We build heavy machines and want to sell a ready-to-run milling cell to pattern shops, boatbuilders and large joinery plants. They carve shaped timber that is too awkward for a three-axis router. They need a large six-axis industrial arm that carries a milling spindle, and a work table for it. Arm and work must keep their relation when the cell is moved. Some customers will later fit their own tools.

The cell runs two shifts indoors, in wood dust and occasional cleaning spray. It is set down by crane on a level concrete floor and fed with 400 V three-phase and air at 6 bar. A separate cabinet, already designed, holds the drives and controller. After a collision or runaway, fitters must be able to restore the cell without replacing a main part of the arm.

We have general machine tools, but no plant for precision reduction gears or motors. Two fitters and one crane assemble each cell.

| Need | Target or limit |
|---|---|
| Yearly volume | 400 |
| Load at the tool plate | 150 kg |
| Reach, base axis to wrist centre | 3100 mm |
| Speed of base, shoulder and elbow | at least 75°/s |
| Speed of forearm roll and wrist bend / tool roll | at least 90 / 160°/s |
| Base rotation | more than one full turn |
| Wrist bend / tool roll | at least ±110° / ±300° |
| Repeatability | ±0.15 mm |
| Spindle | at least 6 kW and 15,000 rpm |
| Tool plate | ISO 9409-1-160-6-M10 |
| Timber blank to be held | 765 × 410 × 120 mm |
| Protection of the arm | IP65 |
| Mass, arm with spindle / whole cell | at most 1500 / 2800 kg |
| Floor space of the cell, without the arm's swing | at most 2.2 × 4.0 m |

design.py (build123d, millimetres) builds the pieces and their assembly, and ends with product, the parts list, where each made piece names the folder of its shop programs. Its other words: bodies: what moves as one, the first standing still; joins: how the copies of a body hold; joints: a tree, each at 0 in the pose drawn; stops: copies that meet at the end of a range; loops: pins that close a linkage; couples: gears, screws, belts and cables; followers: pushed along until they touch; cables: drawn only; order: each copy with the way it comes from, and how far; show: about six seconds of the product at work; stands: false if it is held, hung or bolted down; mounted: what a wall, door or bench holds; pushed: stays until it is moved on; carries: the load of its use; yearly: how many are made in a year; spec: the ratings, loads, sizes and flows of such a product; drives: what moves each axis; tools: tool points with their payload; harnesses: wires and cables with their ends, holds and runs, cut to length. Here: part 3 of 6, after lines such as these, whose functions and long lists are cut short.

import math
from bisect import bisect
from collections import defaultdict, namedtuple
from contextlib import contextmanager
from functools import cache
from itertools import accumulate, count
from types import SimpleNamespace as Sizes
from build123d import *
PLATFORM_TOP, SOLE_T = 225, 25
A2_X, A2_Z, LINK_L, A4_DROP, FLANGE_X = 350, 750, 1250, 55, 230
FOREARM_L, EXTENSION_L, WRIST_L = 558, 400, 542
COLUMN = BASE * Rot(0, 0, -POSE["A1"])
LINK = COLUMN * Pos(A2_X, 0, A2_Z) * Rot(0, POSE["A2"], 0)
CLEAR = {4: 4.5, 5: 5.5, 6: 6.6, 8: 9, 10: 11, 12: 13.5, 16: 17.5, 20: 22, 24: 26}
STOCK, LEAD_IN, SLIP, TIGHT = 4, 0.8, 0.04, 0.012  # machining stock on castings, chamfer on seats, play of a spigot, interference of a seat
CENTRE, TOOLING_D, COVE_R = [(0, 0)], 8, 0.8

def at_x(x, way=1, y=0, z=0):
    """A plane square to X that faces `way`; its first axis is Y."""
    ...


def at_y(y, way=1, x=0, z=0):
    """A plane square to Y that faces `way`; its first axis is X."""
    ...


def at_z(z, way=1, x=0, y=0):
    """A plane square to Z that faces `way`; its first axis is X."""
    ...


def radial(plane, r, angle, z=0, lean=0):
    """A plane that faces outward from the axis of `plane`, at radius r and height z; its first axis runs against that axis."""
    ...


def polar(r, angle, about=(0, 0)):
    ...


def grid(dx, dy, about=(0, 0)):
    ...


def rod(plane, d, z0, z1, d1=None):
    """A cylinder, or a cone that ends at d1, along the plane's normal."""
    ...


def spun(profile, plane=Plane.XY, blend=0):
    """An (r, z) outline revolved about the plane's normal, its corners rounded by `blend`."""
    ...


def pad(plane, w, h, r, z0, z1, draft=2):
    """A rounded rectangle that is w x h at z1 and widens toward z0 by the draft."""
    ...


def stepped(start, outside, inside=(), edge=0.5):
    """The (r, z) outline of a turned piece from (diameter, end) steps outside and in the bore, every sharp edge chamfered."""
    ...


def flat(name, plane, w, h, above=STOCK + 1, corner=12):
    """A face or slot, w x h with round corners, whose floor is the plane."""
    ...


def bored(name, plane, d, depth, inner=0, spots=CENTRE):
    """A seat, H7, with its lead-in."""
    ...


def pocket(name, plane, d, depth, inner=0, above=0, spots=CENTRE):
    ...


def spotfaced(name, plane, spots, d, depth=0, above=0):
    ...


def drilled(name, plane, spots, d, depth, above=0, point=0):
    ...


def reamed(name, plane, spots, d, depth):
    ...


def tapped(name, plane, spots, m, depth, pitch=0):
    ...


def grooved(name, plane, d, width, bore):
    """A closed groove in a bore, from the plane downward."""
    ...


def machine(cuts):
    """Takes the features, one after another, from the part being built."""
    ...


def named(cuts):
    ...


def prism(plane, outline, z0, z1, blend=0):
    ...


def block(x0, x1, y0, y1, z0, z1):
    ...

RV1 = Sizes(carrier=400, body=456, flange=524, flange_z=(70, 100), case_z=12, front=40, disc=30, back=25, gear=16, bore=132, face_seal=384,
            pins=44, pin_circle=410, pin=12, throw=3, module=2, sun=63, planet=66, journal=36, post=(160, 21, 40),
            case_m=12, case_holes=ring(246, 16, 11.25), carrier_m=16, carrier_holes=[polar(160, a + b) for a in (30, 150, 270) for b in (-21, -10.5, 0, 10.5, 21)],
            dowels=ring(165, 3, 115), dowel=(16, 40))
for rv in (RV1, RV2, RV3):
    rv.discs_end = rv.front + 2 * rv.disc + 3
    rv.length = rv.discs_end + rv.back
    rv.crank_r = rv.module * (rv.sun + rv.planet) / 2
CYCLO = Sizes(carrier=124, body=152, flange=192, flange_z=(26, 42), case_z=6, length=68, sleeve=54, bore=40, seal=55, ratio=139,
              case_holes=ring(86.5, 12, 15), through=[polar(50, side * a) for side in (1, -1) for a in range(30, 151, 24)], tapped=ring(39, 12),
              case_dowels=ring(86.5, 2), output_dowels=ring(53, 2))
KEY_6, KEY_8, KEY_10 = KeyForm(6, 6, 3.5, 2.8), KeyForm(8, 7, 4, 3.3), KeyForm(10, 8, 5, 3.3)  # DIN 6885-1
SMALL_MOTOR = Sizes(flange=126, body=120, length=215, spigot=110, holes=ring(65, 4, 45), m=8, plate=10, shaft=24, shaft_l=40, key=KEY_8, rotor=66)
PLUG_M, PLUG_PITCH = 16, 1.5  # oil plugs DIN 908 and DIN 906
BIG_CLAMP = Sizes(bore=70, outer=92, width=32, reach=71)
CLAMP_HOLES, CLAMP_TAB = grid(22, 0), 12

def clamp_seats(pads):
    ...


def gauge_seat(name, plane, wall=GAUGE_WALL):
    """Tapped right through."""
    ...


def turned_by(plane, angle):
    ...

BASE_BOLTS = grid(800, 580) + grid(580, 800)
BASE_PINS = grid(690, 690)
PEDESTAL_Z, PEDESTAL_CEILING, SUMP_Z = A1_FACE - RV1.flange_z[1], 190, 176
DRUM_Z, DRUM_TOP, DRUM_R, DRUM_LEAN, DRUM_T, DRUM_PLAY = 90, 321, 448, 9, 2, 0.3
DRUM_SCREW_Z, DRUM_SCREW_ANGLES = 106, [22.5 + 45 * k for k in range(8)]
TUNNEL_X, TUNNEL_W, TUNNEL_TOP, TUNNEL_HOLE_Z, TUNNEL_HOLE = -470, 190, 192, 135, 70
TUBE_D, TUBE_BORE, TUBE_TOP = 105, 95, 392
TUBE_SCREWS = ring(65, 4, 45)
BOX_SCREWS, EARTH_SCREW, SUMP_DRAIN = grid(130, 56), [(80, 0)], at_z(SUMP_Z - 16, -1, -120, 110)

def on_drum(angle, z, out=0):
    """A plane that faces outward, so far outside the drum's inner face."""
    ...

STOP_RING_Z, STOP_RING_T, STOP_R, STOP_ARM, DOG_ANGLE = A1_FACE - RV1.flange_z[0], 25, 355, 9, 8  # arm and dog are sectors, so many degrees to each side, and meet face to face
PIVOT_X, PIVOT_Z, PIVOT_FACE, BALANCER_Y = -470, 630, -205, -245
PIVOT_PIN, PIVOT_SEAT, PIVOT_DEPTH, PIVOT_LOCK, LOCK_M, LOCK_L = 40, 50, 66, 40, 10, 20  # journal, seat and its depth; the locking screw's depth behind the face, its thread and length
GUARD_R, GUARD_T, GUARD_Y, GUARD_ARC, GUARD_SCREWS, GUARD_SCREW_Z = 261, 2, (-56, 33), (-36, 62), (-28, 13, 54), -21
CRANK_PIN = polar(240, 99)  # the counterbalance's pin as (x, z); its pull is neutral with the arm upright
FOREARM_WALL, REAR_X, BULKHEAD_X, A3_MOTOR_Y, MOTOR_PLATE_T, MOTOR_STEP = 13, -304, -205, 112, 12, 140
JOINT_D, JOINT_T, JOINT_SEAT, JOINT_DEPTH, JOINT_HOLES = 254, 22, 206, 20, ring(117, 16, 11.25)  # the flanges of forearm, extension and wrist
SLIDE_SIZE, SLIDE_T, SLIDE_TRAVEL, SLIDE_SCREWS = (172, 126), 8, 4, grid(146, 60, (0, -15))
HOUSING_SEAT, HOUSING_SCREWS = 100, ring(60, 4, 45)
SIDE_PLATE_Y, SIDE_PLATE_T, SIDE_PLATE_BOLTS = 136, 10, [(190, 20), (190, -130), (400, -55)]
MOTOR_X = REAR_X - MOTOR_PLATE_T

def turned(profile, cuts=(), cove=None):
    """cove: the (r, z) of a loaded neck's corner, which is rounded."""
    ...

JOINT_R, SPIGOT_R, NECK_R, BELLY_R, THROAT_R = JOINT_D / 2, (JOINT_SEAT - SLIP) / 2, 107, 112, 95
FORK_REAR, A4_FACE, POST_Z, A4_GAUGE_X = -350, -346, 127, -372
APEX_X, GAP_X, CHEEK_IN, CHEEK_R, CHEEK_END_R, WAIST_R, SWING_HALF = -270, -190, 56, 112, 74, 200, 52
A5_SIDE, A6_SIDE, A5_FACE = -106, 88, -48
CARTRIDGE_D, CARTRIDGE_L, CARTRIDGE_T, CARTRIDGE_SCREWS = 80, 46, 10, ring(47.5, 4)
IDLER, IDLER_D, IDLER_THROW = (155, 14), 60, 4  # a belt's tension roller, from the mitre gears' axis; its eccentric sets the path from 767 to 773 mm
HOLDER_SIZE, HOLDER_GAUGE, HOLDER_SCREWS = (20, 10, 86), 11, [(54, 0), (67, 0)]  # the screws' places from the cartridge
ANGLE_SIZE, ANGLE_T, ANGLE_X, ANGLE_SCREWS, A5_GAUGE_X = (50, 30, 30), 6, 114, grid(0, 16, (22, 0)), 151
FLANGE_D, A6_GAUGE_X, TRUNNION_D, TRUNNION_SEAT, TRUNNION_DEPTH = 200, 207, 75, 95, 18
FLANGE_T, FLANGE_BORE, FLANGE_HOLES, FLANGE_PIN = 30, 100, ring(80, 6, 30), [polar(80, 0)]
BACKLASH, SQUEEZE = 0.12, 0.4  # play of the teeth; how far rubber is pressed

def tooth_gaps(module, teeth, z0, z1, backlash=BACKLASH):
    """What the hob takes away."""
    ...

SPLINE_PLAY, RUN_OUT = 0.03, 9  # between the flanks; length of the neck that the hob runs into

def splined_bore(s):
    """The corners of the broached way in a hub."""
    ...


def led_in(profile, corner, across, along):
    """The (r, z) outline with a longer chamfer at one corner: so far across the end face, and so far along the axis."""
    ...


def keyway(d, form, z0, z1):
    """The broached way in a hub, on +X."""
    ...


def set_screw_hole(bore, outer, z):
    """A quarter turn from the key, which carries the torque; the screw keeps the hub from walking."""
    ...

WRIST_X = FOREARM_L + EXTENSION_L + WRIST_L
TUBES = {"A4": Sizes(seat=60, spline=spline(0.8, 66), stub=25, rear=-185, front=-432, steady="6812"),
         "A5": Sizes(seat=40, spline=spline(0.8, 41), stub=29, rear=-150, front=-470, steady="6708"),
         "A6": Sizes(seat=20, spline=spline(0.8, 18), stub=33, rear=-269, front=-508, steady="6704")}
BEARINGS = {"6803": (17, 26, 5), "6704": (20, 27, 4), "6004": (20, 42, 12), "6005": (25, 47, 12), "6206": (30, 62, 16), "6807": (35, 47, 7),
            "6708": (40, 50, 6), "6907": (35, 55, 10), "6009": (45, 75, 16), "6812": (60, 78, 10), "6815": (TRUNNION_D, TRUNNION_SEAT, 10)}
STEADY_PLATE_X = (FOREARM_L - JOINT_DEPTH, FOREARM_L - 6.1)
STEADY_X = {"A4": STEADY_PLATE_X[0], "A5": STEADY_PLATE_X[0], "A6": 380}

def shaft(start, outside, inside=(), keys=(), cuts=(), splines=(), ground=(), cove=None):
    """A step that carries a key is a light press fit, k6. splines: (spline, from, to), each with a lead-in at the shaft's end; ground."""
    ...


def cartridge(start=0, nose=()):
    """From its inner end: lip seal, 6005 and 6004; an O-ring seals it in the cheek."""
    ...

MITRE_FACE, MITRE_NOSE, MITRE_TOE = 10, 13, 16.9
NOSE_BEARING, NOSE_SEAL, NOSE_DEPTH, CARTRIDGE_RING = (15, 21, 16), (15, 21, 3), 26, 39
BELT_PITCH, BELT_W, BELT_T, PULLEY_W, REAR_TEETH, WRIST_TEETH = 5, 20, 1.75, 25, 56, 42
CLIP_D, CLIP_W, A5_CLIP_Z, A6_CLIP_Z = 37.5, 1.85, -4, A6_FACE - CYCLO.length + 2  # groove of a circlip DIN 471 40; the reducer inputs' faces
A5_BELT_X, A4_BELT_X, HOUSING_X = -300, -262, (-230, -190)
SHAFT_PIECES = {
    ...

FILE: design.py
    "Trunnion": cartridge(SWING_HALF - TRUNNION_DEPTH + CARTRIDGE_L - A6_SIDE, [(TRUNNION_D + TIGHT, 13)]),  # a cartridge whose nose carries the swing housing
    "Shaft bearing plate": shaft(HOUSING_X[0], [(96, BULKHEAD_X - 12), (136, BULKHEAD_X), (HOUSING_SEAT - SLIP, HOUSING_X[1])], [(78 - TIGHT, HOUSING_X[0] + 10), (73, HOUSING_X[1] - 10), (78 - TIGHT, HOUSING_X[1])],
                                 cuts=[drilled("screws", at_z(BULKHEAD_X - 12, -1), HOUSING_SCREWS, CLEAR[8], 13)]),
    "Steady plate": shaft(STEADY_PLATE_X[0], [(JOINT_SEAT - SLIP, STEADY_PLATE_X[1])], [(78 - TIGHT, STEADY_PLATE_X[0] + 10), (73, STEADY_PLATE_X[1])]),  # the extension's spigot shuts it in
    "Cable tube": shaft(SUMP_Z - 26, [(144, SUMP_Z - 18), (TUBE_D - SLIP, SUMP_Z - 11.4), (TUBE_D - 3, SUMP_Z - 8.6), (TUBE_D - SLIP, TUBE_TOP)], [(TUBE_BORE, TUBE_TOP)], cuts=[drilled("screws", at_z(SUMP_Z - 26, -1), TUBE_SCREWS, CLEAR[6], 9)]),
}
COUPLING_KEYWAY, COUPLING_SET_Z = (MOTOR_X + 6, MOTOR_X + 37), MOTOR_X + 22
SHAFT_PIECES["A6 coupling"].cuts.insert(0, set_screw_hole(SMALL_MOTOR.shaft, 37, COUPLING_SET_Z))


def make_shaft(name):
    s = SHAFT_PIECES[name]
    with BuildPart() as piece:
        add(turned(s.profile, s.cuts, s.cove))
        for teeth, z0, z1 in s.splines:
            add(tooth_gaps(teeth.module, teeth.teeth, z0, z1, SPLINE_PLAY), mode=Mode.SUBTRACT)
        if name == "A6 coupling":
            add(keyway(SMALL_MOTOR.shaft, SMALL_MOTOR.key, *COUPLING_KEYWAY), mode=Mode.SUBTRACT)
    return piece.part


def tube_ends(axis):
    t = TUBES[axis]
    return t.rear + 0.3, WRIST_X + t.front - 0.3


def tube_steps(axis):
    """As drawn behind the steady bearing, ground for its seat, and ground smaller ahead, so that the bearing slips up to it."""
    t, x = TUBES[axis], STEADY_X[axis]
    return [(t.seat + 1, x), (t.seat + TIGHT, x + BEARINGS[t.steady][2] + 2), (t.seat - 0.03, tube_ends(axis)[1])]


def tube_profile(axis, steps):
    (z0, z1), r = tube_ends(axis), TUBES[axis].spline.bore / 2
    return stepped(z0, steps, edge=0)[:-2] + [(r + 1, z1), (r, z1 - 1), (r, z0 + 1), (r + 1, z0)]


def tube_splines(axis):
    (z0, z1), length = tube_ends(axis), TUBES[axis].stub + 1
    return [(z0, z0 + length), (z1 - length, z1)]


def make_drive_tube(axis):
    with BuildPart() as tube:
        add(turned(tube_profile(axis, tube_steps(axis))))
        add([prism(Plane.XY, splined_bore(TUBES[axis].spline), *span) for span in tube_splines(axis)], mode=Mode.SUBTRACT)
    return tube.part


def make_thrust_bearing():
    """Axial needle cage on its washer, whose spigot goes into the needle bearing's bore."""
    return turned(stepped(-3.5, [(NOSE_BEARING[1], 0), (31, 3.15)], [(19, 0), (NOSE_BEARING[0] + 0.2, 3.15)], 0.2))


def make_steady_ring(inner, outer):
    """It cushions the bearing that steadies one tube in the unmachined bore of the next; a lip on each side keeps it on the outer ring."""
    _, d, width = BEARINGS[TUBES[inner].steady]
    return turned(stepped(-2, [(TUBES[outer].spline.bore + SQUEEZE, width + 2)], [(d - 1.6, 0), (d - SQUEEZE, width), (d - 1.6, width + 2)], 0.2))


def make_key(form, length):
    with BuildPart() as key:
        with BuildSketch():
            SlotOverall(length - 0.1, form.w - 0.02)
        extrude(amount=form.h)
    return key.part


def make_mitre_gear(g):
    """Straight teeth on a cone of 45 degrees; the apex is the origin and the hub lies toward +z."""
    r, m, s = g.module * g.teeth / 2, g.module, math.sqrt(0.5)
    toe = 1 - MITRE_FACE * s / r
    flank = [(-1.45 * m, 0.86 * m), (-0.5 * m, 0.84 * m), (0, 0.73 * m), (0.5 * m, 0.53 * m), (0.95 * m, 0.29 * m)]
    heel = [Vector(r + h * s, side * w, r - h * s) for side in (1, -1) for h, w in flank[::side]]
    root = (r - 1.25 * m * s, r + 1.25 * m * s)
    with BuildPart() as gear:
        add(spun([(g.bore / 2, root[1] * toe), (root[0] * toe, root[1] * toe), (root[0] * 1.01, root[1] * 1.01), (root[0] - 2.5, root[1] + 3), (g.hub / 2, root[1] + 3), (g.hub / 2, g.back), (g.bore / 2, g.back)]))
        tooth = Solid.make_loft([Wire.make_polygon([p * f for p in heel]) for f in (toe + 0.01, 1)], True)
        with PolarLocations(0, g.teeth):
            add(tooth)
        add(keyway(g.bore, g.key, 0, g.back) if g.key else prism(Plane.XY, splined_bore(g.spline), 0, g.back), mode=Mode.SUBTRACT)
    return gear.part


def pulley_r(teeth):
    return teeth * BELT_PITCH / (2 * math.pi) - 0.57


PULLEYS = {"A4 motor pulley": (REAR_TEETH, SMALL_MOTOR.shaft, SMALL_MOTOR.key, 42 + SLIDE_T), "A5 motor pulley": (REAR_TEETH, SMALL_MOTOR.shaft, SMALL_MOTOR.key, 6 + SLIDE_T),
           "A4 shaft pulley": (REAR_TEETH, 68, KEY_6, 0), "A5 shaft pulley": (REAR_TEETH, 52, KEY_6, 0), "Wrist pulley": (WRIST_TEETH, 20, KEY_6, 0)}
BELTS = {"Motor belt": 560, "Wrist belt": 770}


def pulley_screw(name):
    teeth, bore, _, hub = PULLEYS[name]
    return set_screw_hole(bore, *((bore + 20, 14 - hub) if hub > 20 else (2 * pulley_r(teeth), 13)))


def make_pulley(name):
    """HTD 5M. A motor's has a hub toward -z and no flanges, so that it slides into its belt."""
    teeth, bore, key, hub = PULLEYS[name]
    r = pulley_r(teeth)
    with BuildPart() as pulley:
        with BuildSketch(Plane.XY.offset(2)):
            Circle(r)
            with PolarLocations(r - 0.6, teeth):
                Circle(1.55, mode=Mode.SUBTRACT)
        extrude(amount=PULLEY_W - 3)
        add([rod(Plane.XY, 2 * r + 6, z, z + 1) for z in (1, PULLEY_W - 1) if not hub] + [rod(Plane.XY, bore + (20 if hub else 8), -hub, 2)])
        machine([pulley_screw(name)])
        Hole(bore / 2)
        add(keyway(bore, key, -hub, PULLEY_W), mode=Mode.SUBTRACT)
    return pulley.part


def make_motor_belt():
    """Round two like pulleys, the first at the origin; its teeth are left off"""
    d = 2 * pulley_r(REAR_TEETH) + 0.06
    with BuildPart() as belt:
        with BuildSketch(Plane.XY.offset(3)), Locations((MOTOR_STEP / 2, 0)):
            SlotCenterToCenter(MOTOR_STEP, d + 2 * BELT_T)
            SlotCenterToCenter(MOTOR_STEP, d, mode=Mode.SUBTRACT)
        extrude(amount=BELT_W)
    return belt.part


def wrist_belt_line(t):
    """Round both pulleys and under the tension roller, t outside the belt's inner face."""
    r, q, far = pulley_r(WRIST_TEETH) + 0.03 + t, IDLER_D / 2 + 0.03 + BELT_T - t, (-APEX_X, 0)
    a, b = (math.degrees(math.atan2(IDLER[1], IDLER[0] - centre[0]) + side * math.acos((r + q) / math.dist(IDLER, centre))) for centre, side in (((0, 0), 1), (far, -1)))
    arcs = [Edge.make_three_point_arc(*(polar(radius, angle, centre) for angle in angles))
            for radius, centre, angles in ((r, (0, 0), (-90, 180, a)), (-q, IDLER, (a, 90, b)), (r, far, (b, 0, -90)))]
    return Wire(arcs + [Edge.make_line(p @ 1, n @ 0) for p, n in zip(arcs, arcs[1:] + arcs[:1])])


def make_wrist_belt():
    """Its teeth are left off"""
    with BuildPart() as belt:
        extrude(Pos(0, 0, 3) * (Face(wrist_belt_line(BELT_T)) - Face(wrist_belt_line(0))), amount=BELT_W, dir=(0, 0, 1))
    return belt.part


IDLER_SEAT = 26


def make_tensioner_eccentric():
    screw = at_z(0, 1, -IDLER_THROW)
    with BuildPart() as eccentric:
        add(spun(stepped(0, [(28, 10), (44, 11.9), (40, 34.1), (44, 35)], edge=0)))
        add([rod(screw, CLEAR[8], 0, IDLER_SEAT), rod(screw, 14, IDLER_SEAT, 35)], mode=Mode.SUBTRACT)
        add([block(-15, 15, y, y + 5, 0, 9) for y in (-17, 12)], mode=Mode.SUBTRACT)  # flats for a 24 mm spanner
    return eccentric.part


def make_tensioner_roller():
    return turned(stepped(12, [(IDLER_D, 34)], [(40.06, 34)], 0.3))


# ---------------------------------------------------------------- hydropneumatic counterbalance: x runs from its pivot to the link arm's pin. Sizes
# Oil on the rod's side, charged to 110 bar with the arm upright; 271 mm of stroke raise it to 170 bar and 30 kN, on a lever of 231 mm.
# Piston, head and fittings stay clear until A2's buffers are fully crushed.
BLOCK_W, EYE_R, BARREL_D, BARREL_BORE, BARREL_X, ROD_D = 76, 45, 70, 56, (45, 420), 30
EYE_BEARING = Sizes(outer=62, ball=53, width=28, outer_width=22)  # spherical plain bearing GE 40, ISO 12240-1
CUP_WALL, CUP_H, CUP_GROOVE, ROD_SEAL_X = 4, 5.7, 6.3, 453  # U-cups and their grooves, ISO 5597
PISTON_SLEEVE, PISTON_SEAL_Z, BAND_Z, BAND_T, ROD_RING_Z = 10, 32, (8, 18), 1.5, 5
ROD_GROUND = ROD_D - 0.08  # 0.02 of chrome bring it to f7
HEAD_X, HEAD_HALF, ACCUMULATOR_Z, GALLERY_X, TIE_RODS = (410, 470), 128, 96, 433, grid(56, 66)
PISTON_L, ROD_L, ROD_EYE_L, ROD_EYE_R, ROD_EYE_W, GUIDE_D, GUIDE_L, GUIDE_SUNK = 35, 435, 67, 41, 60, 38, 20, 13
# The rod ends in its own fine thread. Held by its flats, it is tightened into the eye with 180 N m, which preloads the shoulder with 48 kN, and a set screw locks it.
ROD_M, ROD_PITCH, ROD_NOSE, ROD_RELIEF, ROD_FLATS = 22, 1.5, 25, (19.7, 4), (24, 12)
PIN_AT = (COLUMN.inverse() * LINK * Pos(CRANK_PIN[0], BALANCER_Y, CRANK_PIN[1])).position - Vector(PIVOT_X, BALANCER_Y, PIVOT_Z)
CYLINDER = COLUMN * Pos(PIVOT_X, BALANCER_Y, PIVOT_Z) * Rot(0, -math.degrees(math.atan2(PIN_AT.Z, PIN_AT.X)), 0)
PISTON_ROD = CYLINDER * Pos(PIN_AT.length, 0, 0)
EYE_BORES = {w: [pocket("pin way", at_y(-w / 2, -1), PIVOT_SEAT + 6, w + 0.3), bored("bearing seat", at_y(-w / 2, -1), EYE_BEARING.outer - SLIP, (w + EYE_BEARING.outer_width) / 2, 40)]
             for w in (BLOCK_W, ROD_EYE_W)}
CYLINDER_EYE_CUTS = named([*EYE_BORES[BLOCK_W], bored("barrel seat", at_x(BARREL_X[0] + 5), BARREL_D, 5), tapped("tie rods", at_x(BARREL_X[0] + 5), TIE_RODS, 10, 24)])
ROD_EYE_CUTS = named([*EYE_BORES[ROD_EYE_W], tapped("rod", at_x(ROD_EYE_L), CENTRE, ROD_M, ROD_NOSE + 2.5, ROD_PITCH),
                      tapped("lock", at_y(-ROD_EYE_W / 2, -1, ROD_EYE_L - 15), CENTRE, LOCK_M, (ROD_EYE_W - ROD_M) / 2 + 4)])
# Ports ISO 9974-1: each fitting squeezes a bonded seal on a spot face. Thread, its depth, the spot face, and the face of the head with the places on it.
PORT_SUNK, PORT_SEAL_T, PORT_SEALS = 1, 1.5, {12: 18, 16: 22, 20: 28}  # the seals' outside diameters
GAUGE_PORT = at_y(-BLOCK_W / 2, -1, GALLERY_X, 70)
PORTS = {"Accumulator": (20, 27, 34, at_x(HEAD_X[0], -1), grid(0, 2 * ACCUMULATOR_Z)), "Pressure gauge": (12, 15, 20, GAUGE_PORT, CENTRE),
         **{piece: (PLUG_M, 15, 26, at_z(way * HEAD_HALF, way, GALLERY_X), CENTRE) for piece, way in (("Charging coupling", -1), ("Gallery plug", 1))}}
HEAD_CUTS = named([
    bored("barrel seat", at_x(HEAD_X[0], -1), BARREL_D, BARREL_X[1] - HEAD_X[0]), pocket("oil room", at_x(BARREL_X[1], -1), 48, 20),
    bored("guide seat", at_x(HEAD_X[1]), GUIDE_D, GUIDE_SUNK), pocket("rod way", at_x(HEAD_X[1] - GUIDE_SUNK), ROD_D + 0.3, 18),
    grooved("seal groove", at_x(ROD_SEAL_X), ROD_D + 2 * CUP_WALL, CUP_GROOVE, ROD_D), drilled("tie rods", at_x(HEAD_X[1]), TIE_RODS, CLEAR[10], 61),
    drilled("gallery", at_z(HEAD_HALF, 1, GALLERY_X), CENTRE, 10, HEAD_HALF - 21), drilled("lower gallery", at_z(-HEAD_HALF, -1, GALLERY_X), CENTRE, 10, HEAD_HALF - 21),
    drilled("gauge way", GAUGE_PORT, CENTRE, 6, 36),
    *(cut for piece, (m, depth, d, face, spots) in PORTS.items()
      for cut in (spotfaced(piece + " face", face, spots, d, PORT_SUNK), tapped(piece + " port", face.offset(-PORT_SUNK), spots, m, depth, PLUG_PITCH)))])
ROD_CUTS = [tapped("piston screw", at_z(0, -1), CENTRE, 16, 30), *(flat("spanner flat", radial(Plane.XY, ROD_FLATS[0] / 2, a, ROD_L), 2 * ROD_FLATS[1], 40, 3.3, 6) for a in (0, 180))]
PISTON_ROD_PROFILE = led_in(stepped(0, [(ROD_GROUND, ROD_RING_Z - 1.4), (ROD_D - 3, ROD_RING_Z + 1.4), (ROD_GROUND, ROD_L), (ROD_RELIEF[0], ROD_L + ROD_RELIEF[1]), (ROD_M, ROD_L + ROD_NOSE)], edge=0.3),
                            (ROD_GROUND / 2, ROD_L), -1.5, -4)  # it enters the seal on a cone of 20 degrees, with a fitting sleeve over thread and flats
PISTON_ROD_PROFILE = led_in(PISTON_ROD_PROFILE, (ROD_M / 2, ROD_L + ROD_NOSE), -1.2, -1.2)
ROD_COVE = (ROD_RELIEF[0] / 2, ROD_L)
PIN_SHOULDER = PIVOT_FACE - BALANCER_Y - EYE_BEARING.width / 2
PIN_GROOVE = PIN_SHOULDER + EYE_BEARING.width
SHAFT_PIECES.update({
    "Balancer barrel": shaft(BARREL_X[0], [(BARREL_D - SLIP, BARREL_X[1] - 6.4), (BARREL_D - 3, BARREL_X[1] - 3.6), (BARREL_D - SLIP, BARREL_X[1])], [(BARREL_BORE, BARREL_X[1])],
                             cuts=[drilled("vent", radial(Plane.XY, BARREL_D / 2, -90, BARREL_X[0] + 9), CENTRE, 4, 8)]),
    "Balancer piston": shaft(0, [(BARREL_BORE - 0.4, BAND_Z[0]), (BARREL_BORE - 2 * BAND_T, BAND_Z[1]), (BARREL_BORE - 0.4, PISTON_SEAL_Z), (BARREL_BORE - 2 * CUP_WALL, PISTON_SEAL_Z + CUP_GROOVE),
                                 (BARREL_BORE - 0.4, PISTON_L + PISTON_SLEEVE)], [(26, 17), (CLEAR[16], PISTON_L), (ROD_D, PISTON_L + PISTON_SLEEVE)]),
    "Balancer pin": shaft(-PIVOT_DEPTH, [(PIVOT_SEAT + 0.06, -PIVOT_LOCK - 3.6), (PIVOT_SEAT - 6, 3.6 - PIVOT_LOCK), (PIVOT_SEAT + 0.06, PIN_SHOULDER - 4), (45, PIN_SHOULDER),
                                         (PIVOT_PIN - 0.02, PIN_GROOVE), (CLIP_D, PIN_GROOVE + CLIP_W), (PIVOT_PIN - 0.02, PIN_GROOVE + 6)])})
SHAFT_PIECES["Balancer barrel"].profile = led_in(SHAFT_PIECES["Balancer barrel"].profile, (BARREL_BORE / 2, BARREL_X[1]), 1.5, -4)  # for the piston's seal


def eye_outline(r, length, width):
    corners = [(0, -r), (length, -r), (length, r), (0, r)]
    return at_y(width / 2) * Wire([Edge.make_three_point_arc((0, r), (-r, 0), (0, -r)), *(Edge.make_line(a, b) for a, b in zip(corners, corners[1:]))])


def eye(r, length, width, cuts):
    with BuildPart() as piece:
        extrude(Face(eye_outline(r, length, width)), amount=width, dir=(0, -1, 0))
        machine(cuts.values())
    return piece.part


def make_cylinder_eye():
    return eye(EYE_R, BARREL_X[0] + 5, BLOCK_W, CYLINDER_EYE_CUTS)


def make_rod_eye():
    return eye(ROD_EYE_R, ROD_EYE_L, ROD_EYE_W, ROD_EYE_CUTS)


def make_cylinder_head():
    with BuildPart() as head:
        add(block(*HEAD_X, -BLOCK_W / 2, BLOCK_W / 2, -HEAD_HALF, HEAD_HALF))
        machine(HEAD_CUTS.values())
    return head.part


def make_piston_rod():
    return turned(PISTON_ROD_PROFILE, ROD_CUTS, ROD_COVE)


def make_u_cup(bore):
    """Its heel lies on z = 0, and the pressure spreads its lips."""
    r, big = bore / 2, bore / 2 + CUP_WALL
    return turned([(r + 0.1, 0), (big - 0.1, 0), (big - 0.1, 3), (big + SQUEEZE, CUP_H - 1), (big - 0.5, CUP_H), (big - 1.5, CUP_H), ((r + big) / 2, 4), (r + 1.5, CUP_H), (r + 0.5, CUP_H), (r - SQUEEZE, CUP_H - 1), (r + 0.1, 3)])


def make_guide_band():
    return turned(stepped(BAND_Z[0] + 0.1, [(BARREL_BORE - 0.06, BAND_Z[1] - 0.1)], [(BARREL_BORE - 2 * BAND_T, BAND_Z[1] - 0.1)], 0.3))


def make_rod_guide():
    """Pressed in, its bore closes to 30.03, which leaves 0.07 on the chromed rod."""
    return turned(stepped(0, [(GUIDE_D + SLIP, GUIDE_L)], [(ROD_D + 0.06, GUIDE_L)]))


def make_charging_coupling():
    with BuildPart() as coupling:
        add([spun(stepped(-12, [(PLUG_M, 14), (20, 32)])), hexagon(22, 0, 8)])
        add(rod(Plane.XY, 5, -12, 10), mode=Mode.SUBTRACT)  # as far as its check valve
    return coupling.part


def make_gallery_plug():
    return socket_screw(stepped(-12, [(PLUG_M, 0), (22, 5)]), 8, 5)


def make_bonded_seal(m):
    """A steel ring with a rubber lip bonded into it, as squeezed flat."""
    return turned(stepped(0, [(PORT_SEALS[m], PORT_SEAL_T)], [(m + 0.7, PORT_SEAL_T)], 0.2))


def make_eye_bearing(outer):
    b = EYE_BEARING
    with BuildPart() as race:
        if outer:
            Cylinder(b.outer / 2, b.outer_width)
            Sphere(b.ball / 2 + 0.06, mode=Mode.SUBTRACT)
        else:
            Sphere(b.ball / 2)
            Cylinder(b.outer / 2, b.width, mode=Mode.INTERSECT)
            Hole(PIVOT_PIN / 2)
    return race.part


def make_accumulator():
    with BuildPart() as bottle:
        add(rod(Plane.XY, 112, 22, 162))
        fillet(bottle.edges().filter_by(GeomType.CIRCLE), 48)
        with BuildSketch():
            RegularPolygon(20, 6)
        extrude(amount=26)
        add([rod(Plane.XY, 20, -16, 0), rod(Plane.XY, 26, 158, 176)])
        add(rod(Plane.XY, 10, -16, 26), mode=Mode.SUBTRACT)  # the oil's way to the diaphragm
    return bottle.part


def make_pressure_gauge():
    return turned(stepped(-12, [(12, 0), (18, 12), (63, 38)], [(3, 12), (0, 36), (57, 38)]))


def make_rod_boot():
    """Its cuff grips the rod's guide, and its lip wipes the rod."""
    cuff, lip = GUIDE_D / 2 - SQUEEZE, ROD_D / 2 - SQUEEZE
    folds = [(cuff + (7 if k % 2 else 2), 4 * k) for k in range(2, 9)]
    return turned([(cuff, 0), (cuff + 2, 0), *folds, (cuff + 2, 36), (lip, 36), (lip, 34), *((r - 2, z) for r, z in folds[::-1])])


def make_o_ring(bore, cord):
    with BuildPart() as o_ring:
        Torus((bore + cord) / 2, cord / 2)
    return o_ring.part


def make_circlip(groove, outer, t):
    with BuildPart() as clip:
        with BuildSketch():
            with Locations((outer / 46, 0)):
                Circle(outer / 2)
            Circle(groove / 2, mode=Mode.SUBTRACT)
            with Locations((-groove / 2, 0)):
                Rectangle(groove / 2, groove / 8, mode=Mode.SUBTRACT)
        extrude(amount=t)
    return clip.part


# ---------------------------------------------------------------- sheet metal
Folded = namedtuple("Folded", "plane line t radius width cuts")  # the sheet's middle line on the plane; the width runs along its normal
Plate = namedtuple("Plate", "plane outline blend t cuts")


def hole(name, plane, spots, d, t):
    return pocket(name, plane, d, t + 0.2, spots=spots)


BOX_W, BOX_DEEP, BOX_Z, BOX_H, BOX_T, BUTTON_HOLE = 340, 160, 92, 200, 4, 7
BOX_BACK, BOX_LID_X = at_x(TUNNEL_X - BOX_T, -1, z=TUNNEL_HOLE_Z), TUNNEL_X - BOX_DEEP
BOX_LEFT, BOX_RIGHT = (at_y(way * BOX_W / 2, way, TUNNEL_X - 85, BOX_Z + BOX_H / 2) for way in (1, -1))
LID_FACE, LID_SCREWS = at_x(BOX_LID_X - 2, -1, z=BOX_Z + BOX_H / 2), grid(BOX_W - 36, 150)
BOARD_SIZE, BOARD_HOLES, STANDOFF = (170, 80, 1.6), grid(160, 70) + grid(0, 70), 10
BOARD_SEAT = at_x(TUNNEL_X - BOX_T, -1, 0, 240)
BOARD_PLUGS = {**{f"A{k + 1}": (27 * (k - 2.5), -25) for k in range(6)}, "data": (-70, -2)}
RESOLVER_NETS = {f"A{k}": [f"{net}{leg}" for net in (f"EXC{(k + 2) // 3}", f"SIN{k}", f"COS{k}") for leg in "PN"] + [f"TEMP{k}", "GND", "GND"] for k in range(1, 7)}  # the last pin takes the screen
DATA_NETS = ["+24V", "GND", "RS485_A", "RS485_B"]
MOTOR_SOCKET_SCREWS, ROUND_SOCKETS, ROUND_SOCKET_SCREWS = grid(32, 130), [(0, 55), (0, -10)], grid(38, 0)

EARTH_BAR, EARTH_BAR_SIZE = at_y(BOX_W / 2 - BOX_T, -1, TUNNEL_X - 76, BOX_Z + BOX_H - 16), (128, 10, 14)
EARTH_BAR_SCREWS, EARTH_WAYS = grid(118, 0), [(8 * k, 0) for k in range(-6, 7)]
AIR_INLET, OIL_OUTLET = [(0, -62)], [(-42, -78)]
BRACKET_T = 15
ANCHOR = at_z(BRACKET_T, 1, 110)  # the 11 kN of a hard stop bend the bracket with 150 MPa, and with 300 if the anchor were slack
BRACKET_BOLT = at_x(BRACKET_T, 1, z=140)  # it holds the bracket while the platform is levelled and the bracket welded
FOLDED = {
    "Connector box": Folded(at_z(BOX_Z), [(x, way * y) for way in (1, -1) for x, y in [(BOX_LID_X + BOX_T / 2, BOX_W / 2 - 30), (BOX_LID_X + BOX_T / 2, (BOX_W - BOX_T) / 2), (TUNNEL_X - BOX_T / 2, (BOX_W - BOX_T) / 2)][::way]], BOX_T, BOX_T, BOX_H, [
        hole("cable way", BOX_BACK, CENTRE, TUNNEL_HOLE, BOX_T), hole("screws", BOX_BACK, BOX_SCREWS, CLEAR[8], BOX_T), hole("earth screw", BOX_BACK, EARTH_SCREW, CLEAR[6], BOX_T),
        tapped("standoffs", BOARD_SEAT, BOARD_HOLES, 4, 6), tapped("earth bar", EARTH_BAR, EARTH_BAR_SCREWS, 4, 6),
        flat("motor socket", BOX_LEFT.offset(-BOX_T - 0.1), 36, 112, BOX_T + 0.1, 4), tapped("motor socket screws", BOX_LEFT, MOTOR_SOCKET_SCREWS, 4, 6),
        hole("round sockets", BOX_RIGHT, ROUND_SOCKETS, 24, BOX_T), tapped("round socket screws", BOX_RIGHT, [(x + u, y) for x, y in ROUND_SOCKETS for u, _ in ROUND_SOCKET_SCREWS], 4, 6),
        tapped("hose fittings", BOX_RIGHT, AIR_INLET + OIL_OUTLET, 12, 6, 1), tapped("lid screws", LID_FACE.offset(-2), LID_SCREWS, 4, 6)]),
    "Box lid": Folded(at_y(BOX_W / 2, -1), [(TUNNEL_X, BOX_Z - 3), (BOX_LID_X - 1, BOX_Z - 3), (BOX_LID_X - 1, BOX_Z + BOX_H + 3), (TUNNEL_X, BOX_Z + BOX_H + 3)], 2, 2, BOX_W,
                      [hole("screws", LID_FACE, LID_SCREWS, 5, 2)]),
    "Floor bracket": Folded(at_y(50, -1), [(BRACKET_T / 2, PLATFORM_TOP - 5), (BRACKET_T / 2, BRACKET_T / 2), (155, BRACKET_T / 2)], BRACKET_T, 24, 100,
                            [drilled(name, plane, CENTRE, CLEAR[20], BRACKET_T + 1) for name, plane in (("anchor", ANCHOR), ("bolt", BRACKET_BOLT))])}


def make_folded(name):
    f = FOLDED[name]
    with BuildPart() as piece:
        with BuildSketch(f.plane):
            with BuildLine():
                FilletPolyline(*f.line, radius=f.radius + f.t / 2)
            trace(line_width=f.t)
        extrude(amount=f.width, dir=f.plane.z_dir)
        machine(f.cuts)
    return piece.part


GASKET_H = 3  # the lid squeezes it to 2


def make_box_gasket():
    with BuildPart() as gasket:
        with BuildSketch():
            with BuildLine():
                FilletPolyline(*FOLDED["Connector box"].line, radius=1.5 * BOX_T)
            trace(line_width=BOX_T)
        extrude(amount=GASKET_H, dir=(0, 0, 1))
    return gasket.part


# The drum is two halves that come off sideways, to grease the stop ring and renew its buffers. A strap inside joins their upper corners at each seam
Cone = namedtuple("Cone", "out t bands cuts")  # its inner face's distance from the drum's; bands: lowest and highest z, first and last angle
SEAM, NOTCH_ANGLE, NOTCH_Z, STRAP_T, STRAP_Z, STRAP_SCREW = 0.1, 14, TUNNEL_TOP + 2, 4, 307, 2


def drum_half(start):
    first, last = start + SEAM, start + 180 - SEAM
    skirt = (180 + NOTCH_ANGLE, last) if start else (first, 180 - NOTCH_ANGLE)
    spots = [(a, DRUM_SCREW_Z) for a in DRUM_SCREW_ANGLES if first < a < last] + [(start + STRAP_SCREW, STRAP_Z), (start + 180 - STRAP_SCREW, STRAP_Z)]
    return Cone(0, DRUM_T, [(DRUM_Z, NOTCH_Z, *skirt), (NOTCH_Z, DRUM_TOP, first, last)], [hole("screw", on_drum(a, z, DRUM_T), CENTRE, BUTTON_HOLE, DRUM_T) for a, z in spots])


CONES = {"Left drum half": drum_half(0), "Right drum half": drum_half(180),
         "Drum strap": Cone(-STRAP_T - DRUM_PLAY, STRAP_T, [(STRAP_Z - 12, STRAP_Z + 12, -2 * STRAP_SCREW, 2 * STRAP_SCREW)],
                            [tapped("screw", on_drum(side * STRAP_SCREW, STRAP_Z, -DRUM_PLAY), CENTRE, 6, STRAP_T + 3) for side in (1, -1)])}


def make_cone(name):
    c = CONES[name]
    with BuildPart() as piece:
        for low, high, first, last in c.bands:
            corners = [on_drum(first, z, c.out + t).origin for z, t in ((low, 0), (low, c.t), (high, c.t), (high, 0))]
            sweep(Face(Wire.make_polygon(corners)), Edge.make_three_point_arc(*(on_drum(a, low, c.out).origin for a in (first, (first + last) / 2, last))))
        machine(c.cuts)
    return piece.part


def make_shoulder_guard():
    with BuildPart() as guard:
        with BuildSketch(Plane.XZ), Locations((GUARD_R + GUARD_T / 2, -sum(GUARD_Y) / 2)):
            Rectangle(GUARD_T, GUARD_Y[1] - GUARD_Y[0])
        revolve(axis=Axis.Z, revolution_arc=GUARD_ARC[1] - GUARD_ARC[0])
        machine(hole("screw", radial(Plane.XY, GUARD_R + GUARD_T, a - GUARD_ARC[0], GUARD_SCREW_Z), CENTRE, BUTTON_HOLE, GUARD_T) for a in GUARD_SCREWS)
    return guard.part


# ---------------------------------------------------------------- platform and table: plate and sawn sections, welded
DECK_W, DECK_Y, DECK_T, RAIL_H, RAIL_W, RAIL_T, INNER_RAIL_X, BRACKET_Y = 790, (-2300, 470), 15, 140, 60, 10, 230, (-2050, 40)
TABLE_AT, LEG_STEP, LEG, STAND_TOP, TABLE_Z, TABLE_D, TABLE_T, PAD_T = (95, -2300), 610, 60, 570, 790, 1120, 20, 25
BLANK, BAR, BAR_L, BAR_STEP, BAR_RODS = (765, 410, 120), 25, 1020, 720, grid(0, 970)
LIFT_LUG_Y, LIFT_LUG_T, LIFT_EYE_Z = (-1540, 300), 20, 272  # each pair as far from the cell's centre of gravity as the other, with the arm parked as it stands here; the eyes take shackles with a 19 mm pin
SOLE_AT = 370
SOLE_BOLTS = [(x - SOLE_AT, y - SOLE_AT) for x, y in BASE_BOLTS if x > 0 < y]
SOLE_PIN = [(x - SOLE_AT, y - SOLE_AT) for x, y in BASE_PINS if x > 0 < y]
SIDE_FACE = at_y(SIDE_PLATE_Y + SIDE_PLATE_T)
PLATE_CLAMPS = {"loop start": turned_by(at_y(SIDE_FACE.origin.Y, 1, -190, -179), 90), "loop end": turned_by(at_y(SIDE_FACE.origin.Y, 1, 325, 183), -75)}
JUNCTION, JUNCTION_SIZE, JUNCTION_SCREWS = at_y(SIDE_FACE.origin.Y, 1, 310, 10), (120, 160, 70), grid(0, 184)


def rectangle(w, h, about=(0, 0)):
    a, b, c, d = grid(w, h, about)
    return [a, c, d, b]


PLATES = {
    "Deck plate": Plate(at_z(-DECK_T / 2), rectangle(DECK_W, DECK_Y[1] - DECK_Y[0], (DECK_W / 2, sum(DECK_Y) / 2)), 0, DECK_T, [hole("bolt tips", at_z(DECK_T / 2), [p for p in BASE_BOLTS if p[0] > 0], 32, DECK_T)]),
    "Sole plate": Plate(Plane.XY, rectangle(290, 290), 15, SOLE_T, [tapped("bolts", at_z(SOLE_T), SOLE_BOLTS, 24, SOLE_T + 6), reamed("pin", at_z(SOLE_T), SOLE_PIN, 20, SOLE_T + 2)]),
    "Outrigger pad": Plate(Plane.XY, rectangle(120, 160), 6, PAD_T, []),
    "Bracket pad": Plate(at_z(-BRACKET_T), rectangle(100, RAIL_H - 2 * RAIL_T), 0, BRACKET_T, [tapped("bolt", Plane.XY, CENTRE, 20, BRACKET_T + 6)]),
    "Stand foot": Plate(Plane.XY, rectangle(100, 130), 8, 10, []),
    "Stand top": Plate(Plane.XY, rectangle(LEG_STEP + LEG + 20, LEG_STEP + LEG + 20), 10, 10, []),
    "Stand gusset": Plate(Plane.XZ.offset(-3), [(0, 0), (70, 0), (70, -8), (8, -70), (0, -70)], 0, 6, []),
    "Lifting lug": Plate(at_x(0), [(-60, 75), (60, 75), (60, 235), (32, 310), (-32, 310), (-60, 235)], 12, LIFT_LUG_T, [hole("eye", at_x(LIFT_LUG_T, 1, z=LIFT_EYE_Z), CENTRE, 25, LIFT_LUG_T)]),
    "Motor slide": Plate(Plane.XY, rectangle(*SLIDE_SIZE), 20, SLIDE_T, [
        hole("spigot", at_z(SLIDE_T), CENTRE, SMALL_MOTOR.spigot + 0.3, SLIDE_T), tapped("motor screws", at_z(SLIDE_T), SMALL_MOTOR.holes, 8, SLIDE_T + 3),
        *(flat("slot", at_z(-0.1, 1, *spot), CLEAR[8], CLEAR[8] + 2 * SLIDE_TRAVEL, SLIDE_T + 0.1, CLEAR[8] / 2) for spot in SLIDE_SCREWS)]),
    # Under the heads of the wrist's twelve screws; it spreads their 30 kN each to 80 MPa on the casting
    "Pressure ring": Plate(Plane.XY, 2 * THROAT_R - 1, 0, 8, [hole("centre", at_z(8), CENTRE, 154, 8), drilled("screws", at_z(8), CYCLO.case_holes, CLEAR[8], 9)]),
    "Table top": Plate(Plane.XY, TABLE_D, 0, TABLE_T, [hole("centre", at_z(TABLE_T), CENTRE, 30, TABLE_T)]),
    "Side plate": Plate(at_y(SIDE_FACE.origin.Y, -1), [(135, 185), (300, 222), (362, 205), (470, 140), (465, -40), (356, -235), (-225, -225), (-225, -145), (70, -145), (135, -90)], 20, SIDE_PLATE_T, [
        hole("bolts", at_y(SIDE_PLATE_Y, -1), SIDE_PLATE_BOLTS, CLEAR[12], SIDE_PLATE_T), flat("cable window", at_y(SIDE_PLATE_Y - 0.1, 1, 310, 136), 100, 36, SIDE_PLATE_T + 0.1),
        *clamp_seats(PLATE_CLAMPS), tapped("junction", JUNCTION, JUNCTION_SCREWS, 6, 9)])}


def plate_face(p):
    face = Face(Wire.make_polygon(p.outline) if isinstance(p.outline, list) else Wire.make_circle(p.outline / 2))
    return face.fillet_2d(p.blend, face.vertices()) if p.blend else face


def make_plate(name):
    p = PLATES[name]
    with BuildPart() as piece:
        extrude(p.plane * plate_face(p), amount=p.t, dir=p.plane.z_dir)
        machine(p.cuts)
    return piece.part


def make_stop_ring():
    """It turns freely, greased, on the A1 reducer's flange. The buffer's 90 kN bend its arm with 155 MPa."""
    with BuildPart() as stop:
        with BuildSketch():
            Circle(RV1.flange / 2)
            Polygon((0, 0), *(polar(STOP_R + 25, 180 + side * STOP_ARM) for side in (-1, 1)), align=None)
            fillet(vertices().filter_by(lambda v: abs(v.X + RV1.flange / 2) < 5 and abs(v.Y) > 1), 8)
            Circle(RV1.body / 2 + 0.4, mode=Mode.SUBTRACT)
        extrude(amount=STOP_RING_T)
    return stop.part


Sawn = namedtuple("Sawn", "section length cuts", defaults=((),))  # along z from 0
CHANNEL, SQUARE = dict(type="channel", w=RAIL_H, h=RAIL_W, wall=RAIL_T), dict(type="box", w=LEG, h=LEG, wall=4, r=6)
HOLDER_TOP = turned_by(at_x(HOLDER_SIZE[1] / 2, 1, z=HOLDER_GAUGE), 90)
MAST_FOOT_T, MAST_FOOT_SCREWS, MAST_M, MAST_STUD = 40, grid(40, 0), 12, 22
SAWN = {"Long rail": Sawn(CHANNEL, DECK_Y[1] - DECK_Y[0] - 2 * RAIL_W), "Cross rail": Sawn(CHANNEL, 2 * DECK_W), "Outrigger": Sawn(CHANNEL, 470),
        "Rail foot": Sawn(SQUARE, PLATFORM_TOP - DECK_T - RAIL_H), "Stand leg": Sawn(SQUARE, STAND_TOP - PLATFORM_TOP - 20), "Stand rail": Sawn(SQUARE, LEG_STEP - LEG),
        "Table post": Sawn(dict(type="tube", d=273, wall=8), TABLE_Z - TABLE_T - STAND_TOP),
        "Clamp bar": Sawn(dict(type="box", w=BAR, h=BAR, wall=2, r=3), BAR_L, [drilled("rods", at_y(BAR / 2, 1, z=BAR_L / 2), BAR_RODS, 13, BAR + 1)]),
        "Gauge holder": Sawn(dict(type="rect", w=HOLDER_SIZE[1], h=HOLDER_SIZE[0]), HOLDER_SIZE[2], [
            gauge_seat("gauge", HOLDER_TOP, HOLDER_SIZE[1]), drilled("screws", HOLDER_TOP, HOLDER_SCREWS, CLEAR[5], HOLDER_SIZE[1] + 1)]),
        "Gauge angle": Sawn(dict(type="angle", w=ANGLE_SIZE[0], h=ANGLE_SIZE[1], wall=ANGLE_T), ANGLE_SIZE[2], [
            gauge_seat("gauge", at_y(0, -1, A5_GAUGE_X - ANGLE_X, ANGLE_SIZE[2] / 2), ANGLE_T), drilled("screws", at_x(ANGLE_T, 1, z=ANGLE_SIZE[2] / 2), ANGLE_SCREWS, CLEAR[5], ANGLE_T + 1)]),
        "Mast foot": Sawn(dict(type="rect", w=MAST_FOOT_T, h=60), MAST_FOOT_T, [
            drilled("screws", at_x(MAST_FOOT_T / 2, 1, z=MAST_FOOT_T / 2), MAST_FOOT_SCREWS, CLEAR[8], MAST_FOOT_T + 1), tapped("mast", at_z(MAST_FOOT_T), CENTRE, MAST_M, MAST_STUD + 3)]),
        "Hose post": Sawn(dict(type="rect", w=50, h=30), 65, [drilled("screws", at_z(65), CLAMP_HOLES, CLEAR[8], 66)])}


def make_sawn(name):
    s = Sizes(**SAWN[name].section)
    with BuildPart() as piece:
        with BuildSketch():
            if s.type == "channel":
                Rectangle(s.w, s.h, align=(Align.CENTER, Align.MIN))
                with Locations((0, s.wall)):
                    Rectangle(s.w - 2 * s.wall, s.h, align=(Align.CENTER, Align.MIN), mode=Mode.SUBTRACT)
            elif s.type == "angle":
                Rectangle(s.w, s.wall, align=Align.MIN)
                Rectangle(s.wall, s.h, align=Align.MIN)
            elif s.type == "box":
                RectangleRounded(s.w, s.h, s.r)
                RectangleRounded(s.w - 2 * s.wall, s.h - 2 * s.wall, s.r - s.wall, mode=Mode.SUBTRACT)
            elif s.type == "tube":
                Circle(s.d / 2)
                Circle(s.d / 2 - s.wall, mode=Mode.SUBTRACT)
            else:
                Rectangle(s.w, s.h)
        extrude(amount=SAWN[name].length)
        machine(SAWN[name].cuts)
    return piece.part


def make_blank():
    with BuildPart() as blank:
        Box(*BLANK, align=(Align.CENTER, Align.CENTER, Align.MIN))
        with BuildSketch(Plane.XY.offset(BLANK[2])):
            Ellipse(330, 170)
        extrude(amount=-10, mode=Mode.SUBTRACT)
    return blank.part


# ---------------------------------------------------------------- spindle: its axis lies along the flange's y, the nose toward -y
ADAPTER_T, ADAPTER_SIZE, ADAPTER_Y, SPINDLE_SCREWS = 45, (300, 180), 45, [(y, z) for y in (0, 170) for z in (-40, 40)]
SPINDLE_SIZE, SPINDLE_BODY, SPINDLE_NOSE, SPINDLE_TOP, CUTTER_TIP = (125, 125), (-88, 215), -148, 290, -225
ADAPTER_FACE = at_x(FLANGE_X + ADAPTER_T)
SPINDLE_PLATE_T, SPINDLE_PLATE_SCREWS = 20, grid(250, 156, (ADAPTER_Y, 0))
SPINDLE_FACE = ADAPTER_FACE.offset(SPINDLE_PLATE_T)
SPINDLE_AXIS = at_y(0, 1, SPINDLE_FACE.origin.X + SPINDLE_SIZE[0] / 2)
ADAPTER_CUTS = named([spotfaced("screw heads", ADAPTER_FACE, FLANGE_HOLES, 17.5, 20), drilled("screws", ADAPTER_FACE, FLANGE_HOLES, CLEAR[10], ADAPTER_T + 0.3),
                      tapped("spindle plate", ADAPTER_FACE, SPINDLE_PLATE_SCREWS, 10, 24), reamed("pin", at_x(FLANGE_X, -1), FLANGE_PIN, 10, 12)])
SPINDLE_PLATE_CUTS = named([drilled("adapter screws", SPINDLE_FACE, SPINDLE_PLATE_SCREWS, CLEAR[10], SPINDLE_PLATE_T + 0.3),
                            spotfaced("screw heads", at_x(ADAPTER_FACE.origin.X, -1), SPINDLE_SCREWS, 17.5, 11), drilled("spindle screws", SPINDLE_FACE, SPINDLE_SCREWS, CLEAR[10], SPINDLE_PLATE_T + 0.3)])


def adapter_block(x0, x1):
    return x0, x1, ADAPTER_Y - ADAPTER_SIZE[0] / 2, ADAPTER_Y + ADAPTER_SIZE[0] / 2, -ADAPTER_SIZE[1] / 2, ADAPTER_SIZE[1] / 2


def make_spindle_adapter():
    with BuildPart() as adapter:
        add(block(*adapter_block(FLANGE_X, ADAPTER_FACE.origin.X)))
        machine(ADAPTER_CUTS.values())
    return adapter.part


def make_spindle_plate():
    with BuildPart() as plate:
        add(block(*adapter_block(ADAPTER_FACE.origin.X, SPINDLE_FACE.origin.X)))
        machine(SPINDLE_PLATE_CUTS.values())
    return plate.part


COLLET_Z, TERMINAL_BOX_H, GLAND_M, CONDUIT_BORE, CONDUIT_D = SPINDLE_NOSE - 46, 45, 40, 23, 31
GLAND_SEAT = at_x(SPINDLE_SIZE[0] / 2 + TERMINAL_BOX_H)  # on the A6 axis, so that A6 twists the lines and does not wind them up
# The mast stands on a close-wound spring that stays shut up to 5.9 N m, and folds only if the lead sweeps over it. The reel's 3.3 N m bend whip and stud with under 50 MPa. Sizes
MAST_FOOT, MAST_FOOT_CUTS = at_z(48, 1, (SPINDLE_SIZE[0] + MAST_FOOT_T) / 2), SAWN["Mast foot"].cuts
MAST_FOOT_SEAT, MAST_SEAT = at_x(SPINDLE_SIZE[0] / 2, 1, z=MAST_FOOT.origin.Z + MAST_FOOT_T / 2), MAST_FOOT.offset(MAST_FOOT_T)
MAST_L, MAST_D, MAST_SPRING = 330, 8, Sizes(d=30, wire=6, coils=14, start=12)
REEL_SEAT, REEL = at_x(SPINDLE_SIZE[0] / 2, 1, -45, 170), (50, 20)


def make_spindle_body():
    low, high = SPINDLE_BODY
    lid = at_x(GLAND_SEAT.origin.X, z=low + 75)
    with BuildPart() as spindle:
        add([pad(Plane.XY, *SPINDLE_SIZE, 6, low, high, 0), rod(Plane.XY, 88, SPINDLE_NOSE, low - 12), rod(Plane.XY, 112, low - 12, low)])
        add([pad(Plane.XY, 112, 112, 16, high, SPINDLE_TOP, 0), pad(lid, 78, 108, 5, -TERMINAL_BOX_H, -8, 0), pad(lid, 80, 110, 6, -8, 0, 0)])  # fan cowl, terminal box and its lid
        add([rod(at(lid, *spot), 8, 0, 3) for spot in grid(64, 94)])  # the lid's screws
        add([block(x - 3, x + 3, y - 3, y + 3, low + 15, high) for x in range(-40, 41, 20) for _, y in grid(0, SPINDLE_SIZE[1])], mode=Mode.SUBTRACT)  # cooling grooves
        add([pad(at_z(SPINDLE_TOP, 1, x), 6, 84, 2, -3, 1, 0) for x in range(-36, 37, 12)], mode=Mode.SUBTRACT)  # the fan's inlet slots
        add(rod(GLAND_SEAT, GLAND_M, -TERMINAL_BOX_H, 0), mode=Mode.SUBTRACT)
        add(spun(stepped(SPINDLE_NOSE, [(45.06, low + 30), (64, high - 60), (35.06, high - 20)], edge=0)), mode=Mode.SUBTRACT)
        add([rod(at_x(-SPINDLE_SIZE[0] / 2, 1, z, y), 10, 0, 20) for y, z in SPINDLE_SCREWS], mode=Mode.SUBTRACT)
        machine([tapped("mast foot", MAST_FOOT_SEAT, MAST_FOOT_SCREWS, 8, 18), tapped("reel", REEL_SEAT, CENTRE, 6, 12)])
    return spindle.part


def make_spindle_shaft():
    """Its nose has the 8 degree cone and M40x1.5 thread of an ER32 collet, DIN 6499."""
    low, high = SPINDLE_BODY
    outside = stepped(COLLET_Z, [(40, COLLET_Z + 18), (37, SPINDLE_NOSE - 16), (50, SPINDLE_NOSE - 2), (45, low + 30.1), (62, high - 60.1), (35, high - 22)])[:-1]
    return turned(outside + [(0, COLLET_Z + 34), (collet_r(34), COLLET_Z + 34), (collet_r(0), COLLET_Z)])


def collet_r(depth):
    return 16 - depth * math.tan(math.radians(8))


def make_collet():
    with BuildPart() as collet:
        add(spun([(6, -9), (12, -9), (collet_r(-3), -3), (collet_r(31), 31), (6, 31)]))
        for z, start in ((-10, 0), (-2, 60)):
            with Locations((0, 0, z)), PolarLocations(11, 3, start):
                Box(14, 0.8, 35, align=(Align.CENTER, Align.CENTER, Align.MIN), mode=Mode.SUBTRACT)
    return collet.part


def make_collet_nut():
    with BuildPart() as nut:
        add(spun([(12, -9), (21, -9), (25, -4), (25, 14), (20, 14), (20, -3), (collet_r(-3), -3)]))
        with PolarLocations(25, 6):
            Box(5, 6, 20, mode=Mode.SUBTRACT)
    return nut.part


def make_cutter():
    with BuildPart() as mill:
        add(rod(Plane.XY, 12, CUTTER_TIP, SPINDLE_NOSE - 20))
        add([rod(at_z(CUTTER_TIP, 1, x), 8, 0, 18) for x in (-5.5, 5.5)], mode=Mode.SUBTRACT)
    return mill.part


# ---------------------------------------------------------------- dress pack
def ring_axis(seat, clamp):
    """The plane across a clamp's ring, from the pad that it stands on."""
    return Plane(seat.location * at_y(0, 1, clamp.reach, clamp.outer / 2).location)


POST_SEAT = turned_by(at_z(NECK_R - 3 - A4_DROP, 1, FOREARM_L + EXTENSION_L + POST_Z), -90)
WRIST_CLAMP = POST_SEAT.offset(SAWN["Hose post"].length)
LOOP_POINTS = [(-340, 204, -266), (-470, 232, -262), (-561, 265, -188), (-588, 285, -38), (-525, 290, 108), (-407, 280, 212), (-131, 245, 312), (120, 203, 300)]
ARM_POINTS = [(530, 145, 168), (672, 55, 116), (830, -25, 112), (965, -66, 146)]
HOSE_D, HOSE_BORE, HOSE_TAIL = 70, 58, 20
# Places on the hose: its stretch (1 the loop, 3 along the arm, the others in the clamps) and the share of that.
WEAR_RINGS = [(3, 0.31), (3, 0.47), (3, 0.58), (3, 0.69), (3, 0.81)]
PROTECTORS = [(1, 0.21, 135), (1, 0.29, 135), (1, 0.68, 135), (1, 0.975, 135), (3, 0.965, 0)]  # and the angle of their joint
CABLE_STARS = [(0, 0.15), (1, 0.2), (1, 0.4), (1, 0.6), (1, 0.8), (2, 0.5), (3, 0.33), (3, 0.66)]


def arcs_through(start, way, points, end, end_way):
    """A smooth line of arcs, two from each point to the next."""
    points = [start, *map(Vector, points), end]
    ways = [way, *(((b - a).normalized() * (c - b).length + (c - b).normalized() * (b - a).length).normalized() for a, b, c in zip(points, points[1:], points[2:])), end_way]
    for a, b, u, v in zip(points, points[1:], ways, ways[1:]):
        along, bend = (b - a).dot(u + v), 2 - 2 * u.dot(v)
        arm = (math.sqrt(along ** 2 + bend * (b - a).length ** 2) - along) / bend
        middle = (a + b + (u - v) * arm) / 2
        yield (first := Edge.make_tangent_arc(a, u, middle))
        yield Edge.make_tangent_arc(middle, first % 1, b)


@cache
def hose_path():
    """Straight in each clamp; between them the loop behind the elbow and the run along the arm."""
    rings = [ring_axis(seat, BIG_CLAMP) for seat in (*PLATE_CLAMPS.values(), WRIST_CLAMP)]
    ways = [r.z_dir * math.copysign(1, r.z_dir.X * sign) for r, sign in zip(rings, (-1, 1, 1))]
    lines = [Wire(Edge.make_line(r.origin - w * 30, r.origin + w * tail)) for r, w, tail in zip(rings, ways, (30, 30, HOSE_TAIL))]
    bends = [Wire(list(arcs_through(a @ 1, a % 1, points, b @ 0, b % 0))) for a, b, points in zip(lines, lines[1:], (LOOP_POINTS, ARM_POINTS))]
    return [lines[0], bends[0], lines[1], bends[1], lines[2]]


def across(line, share):
    return Plane(line @ share, z_dir=line % share)


def make_tool_hose():
    path = Wire([edge for stretch in hose_path() for edge in stretch.edges()])
    with BuildPart() as hose:
        walls = [face for d in (HOSE_D, HOSE_BORE) for face in Shell.sweep(Wire.make_circle(d / 2, across(path, 0)), path).faces()]
        ends = [across(path, share) * Face(Wire.make_circle(HOSE_D / 2), [Wire.make_circle(HOSE_BORE / 2)]) for share in (0, 1)]
        add(Solid(Shell(walls + ends)))
    return hose.part


def make_hose_ring(outer, width):
    """A wear ring, or the larger protector, in the shape of a barrel."""
    with BuildPart() as wear_ring:
        with BuildSketch(Plane.XZ):
            with BuildLine():
                edge = [(HOSE_D / 2 + 6, z) for z in (-width / 2, width / 2)]
                ThreePointArc(edge[0], (outer / 2, 0), edge[1])
                Polyline(edge[0], (HOSE_D / 2 + width / 20, -width / 2), (HOSE_D / 2 - 0.2, -3), (HOSE_D / 2 - 0.2, 3), (HOSE_D / 2 + width / 20, width / 2), edge[1])
            make_face()
        revolve(axis=Axis.Z)
    return wear_ring.part


PROTECTOR_SCREW, PROTECTOR_THREAD = at_y(8, 1, 45), at_y(0, -1, -45)


def make_protector_half():
    """Two like halves are screwed together round the hose."""
    with BuildPart() as half:
        add(make_hose_ring(112, 62))
        split(bisect_by=at_y(0.2))
        add([rod(PROTECTOR_SCREW, CLEAR[5], -8, 0), rod(PROTECTOR_SCREW, 10, 0, 40), rod(PROTECTOR_THREAD, 5, -11, 0)], mode=Mode.SUBTRACT)
    return half.part
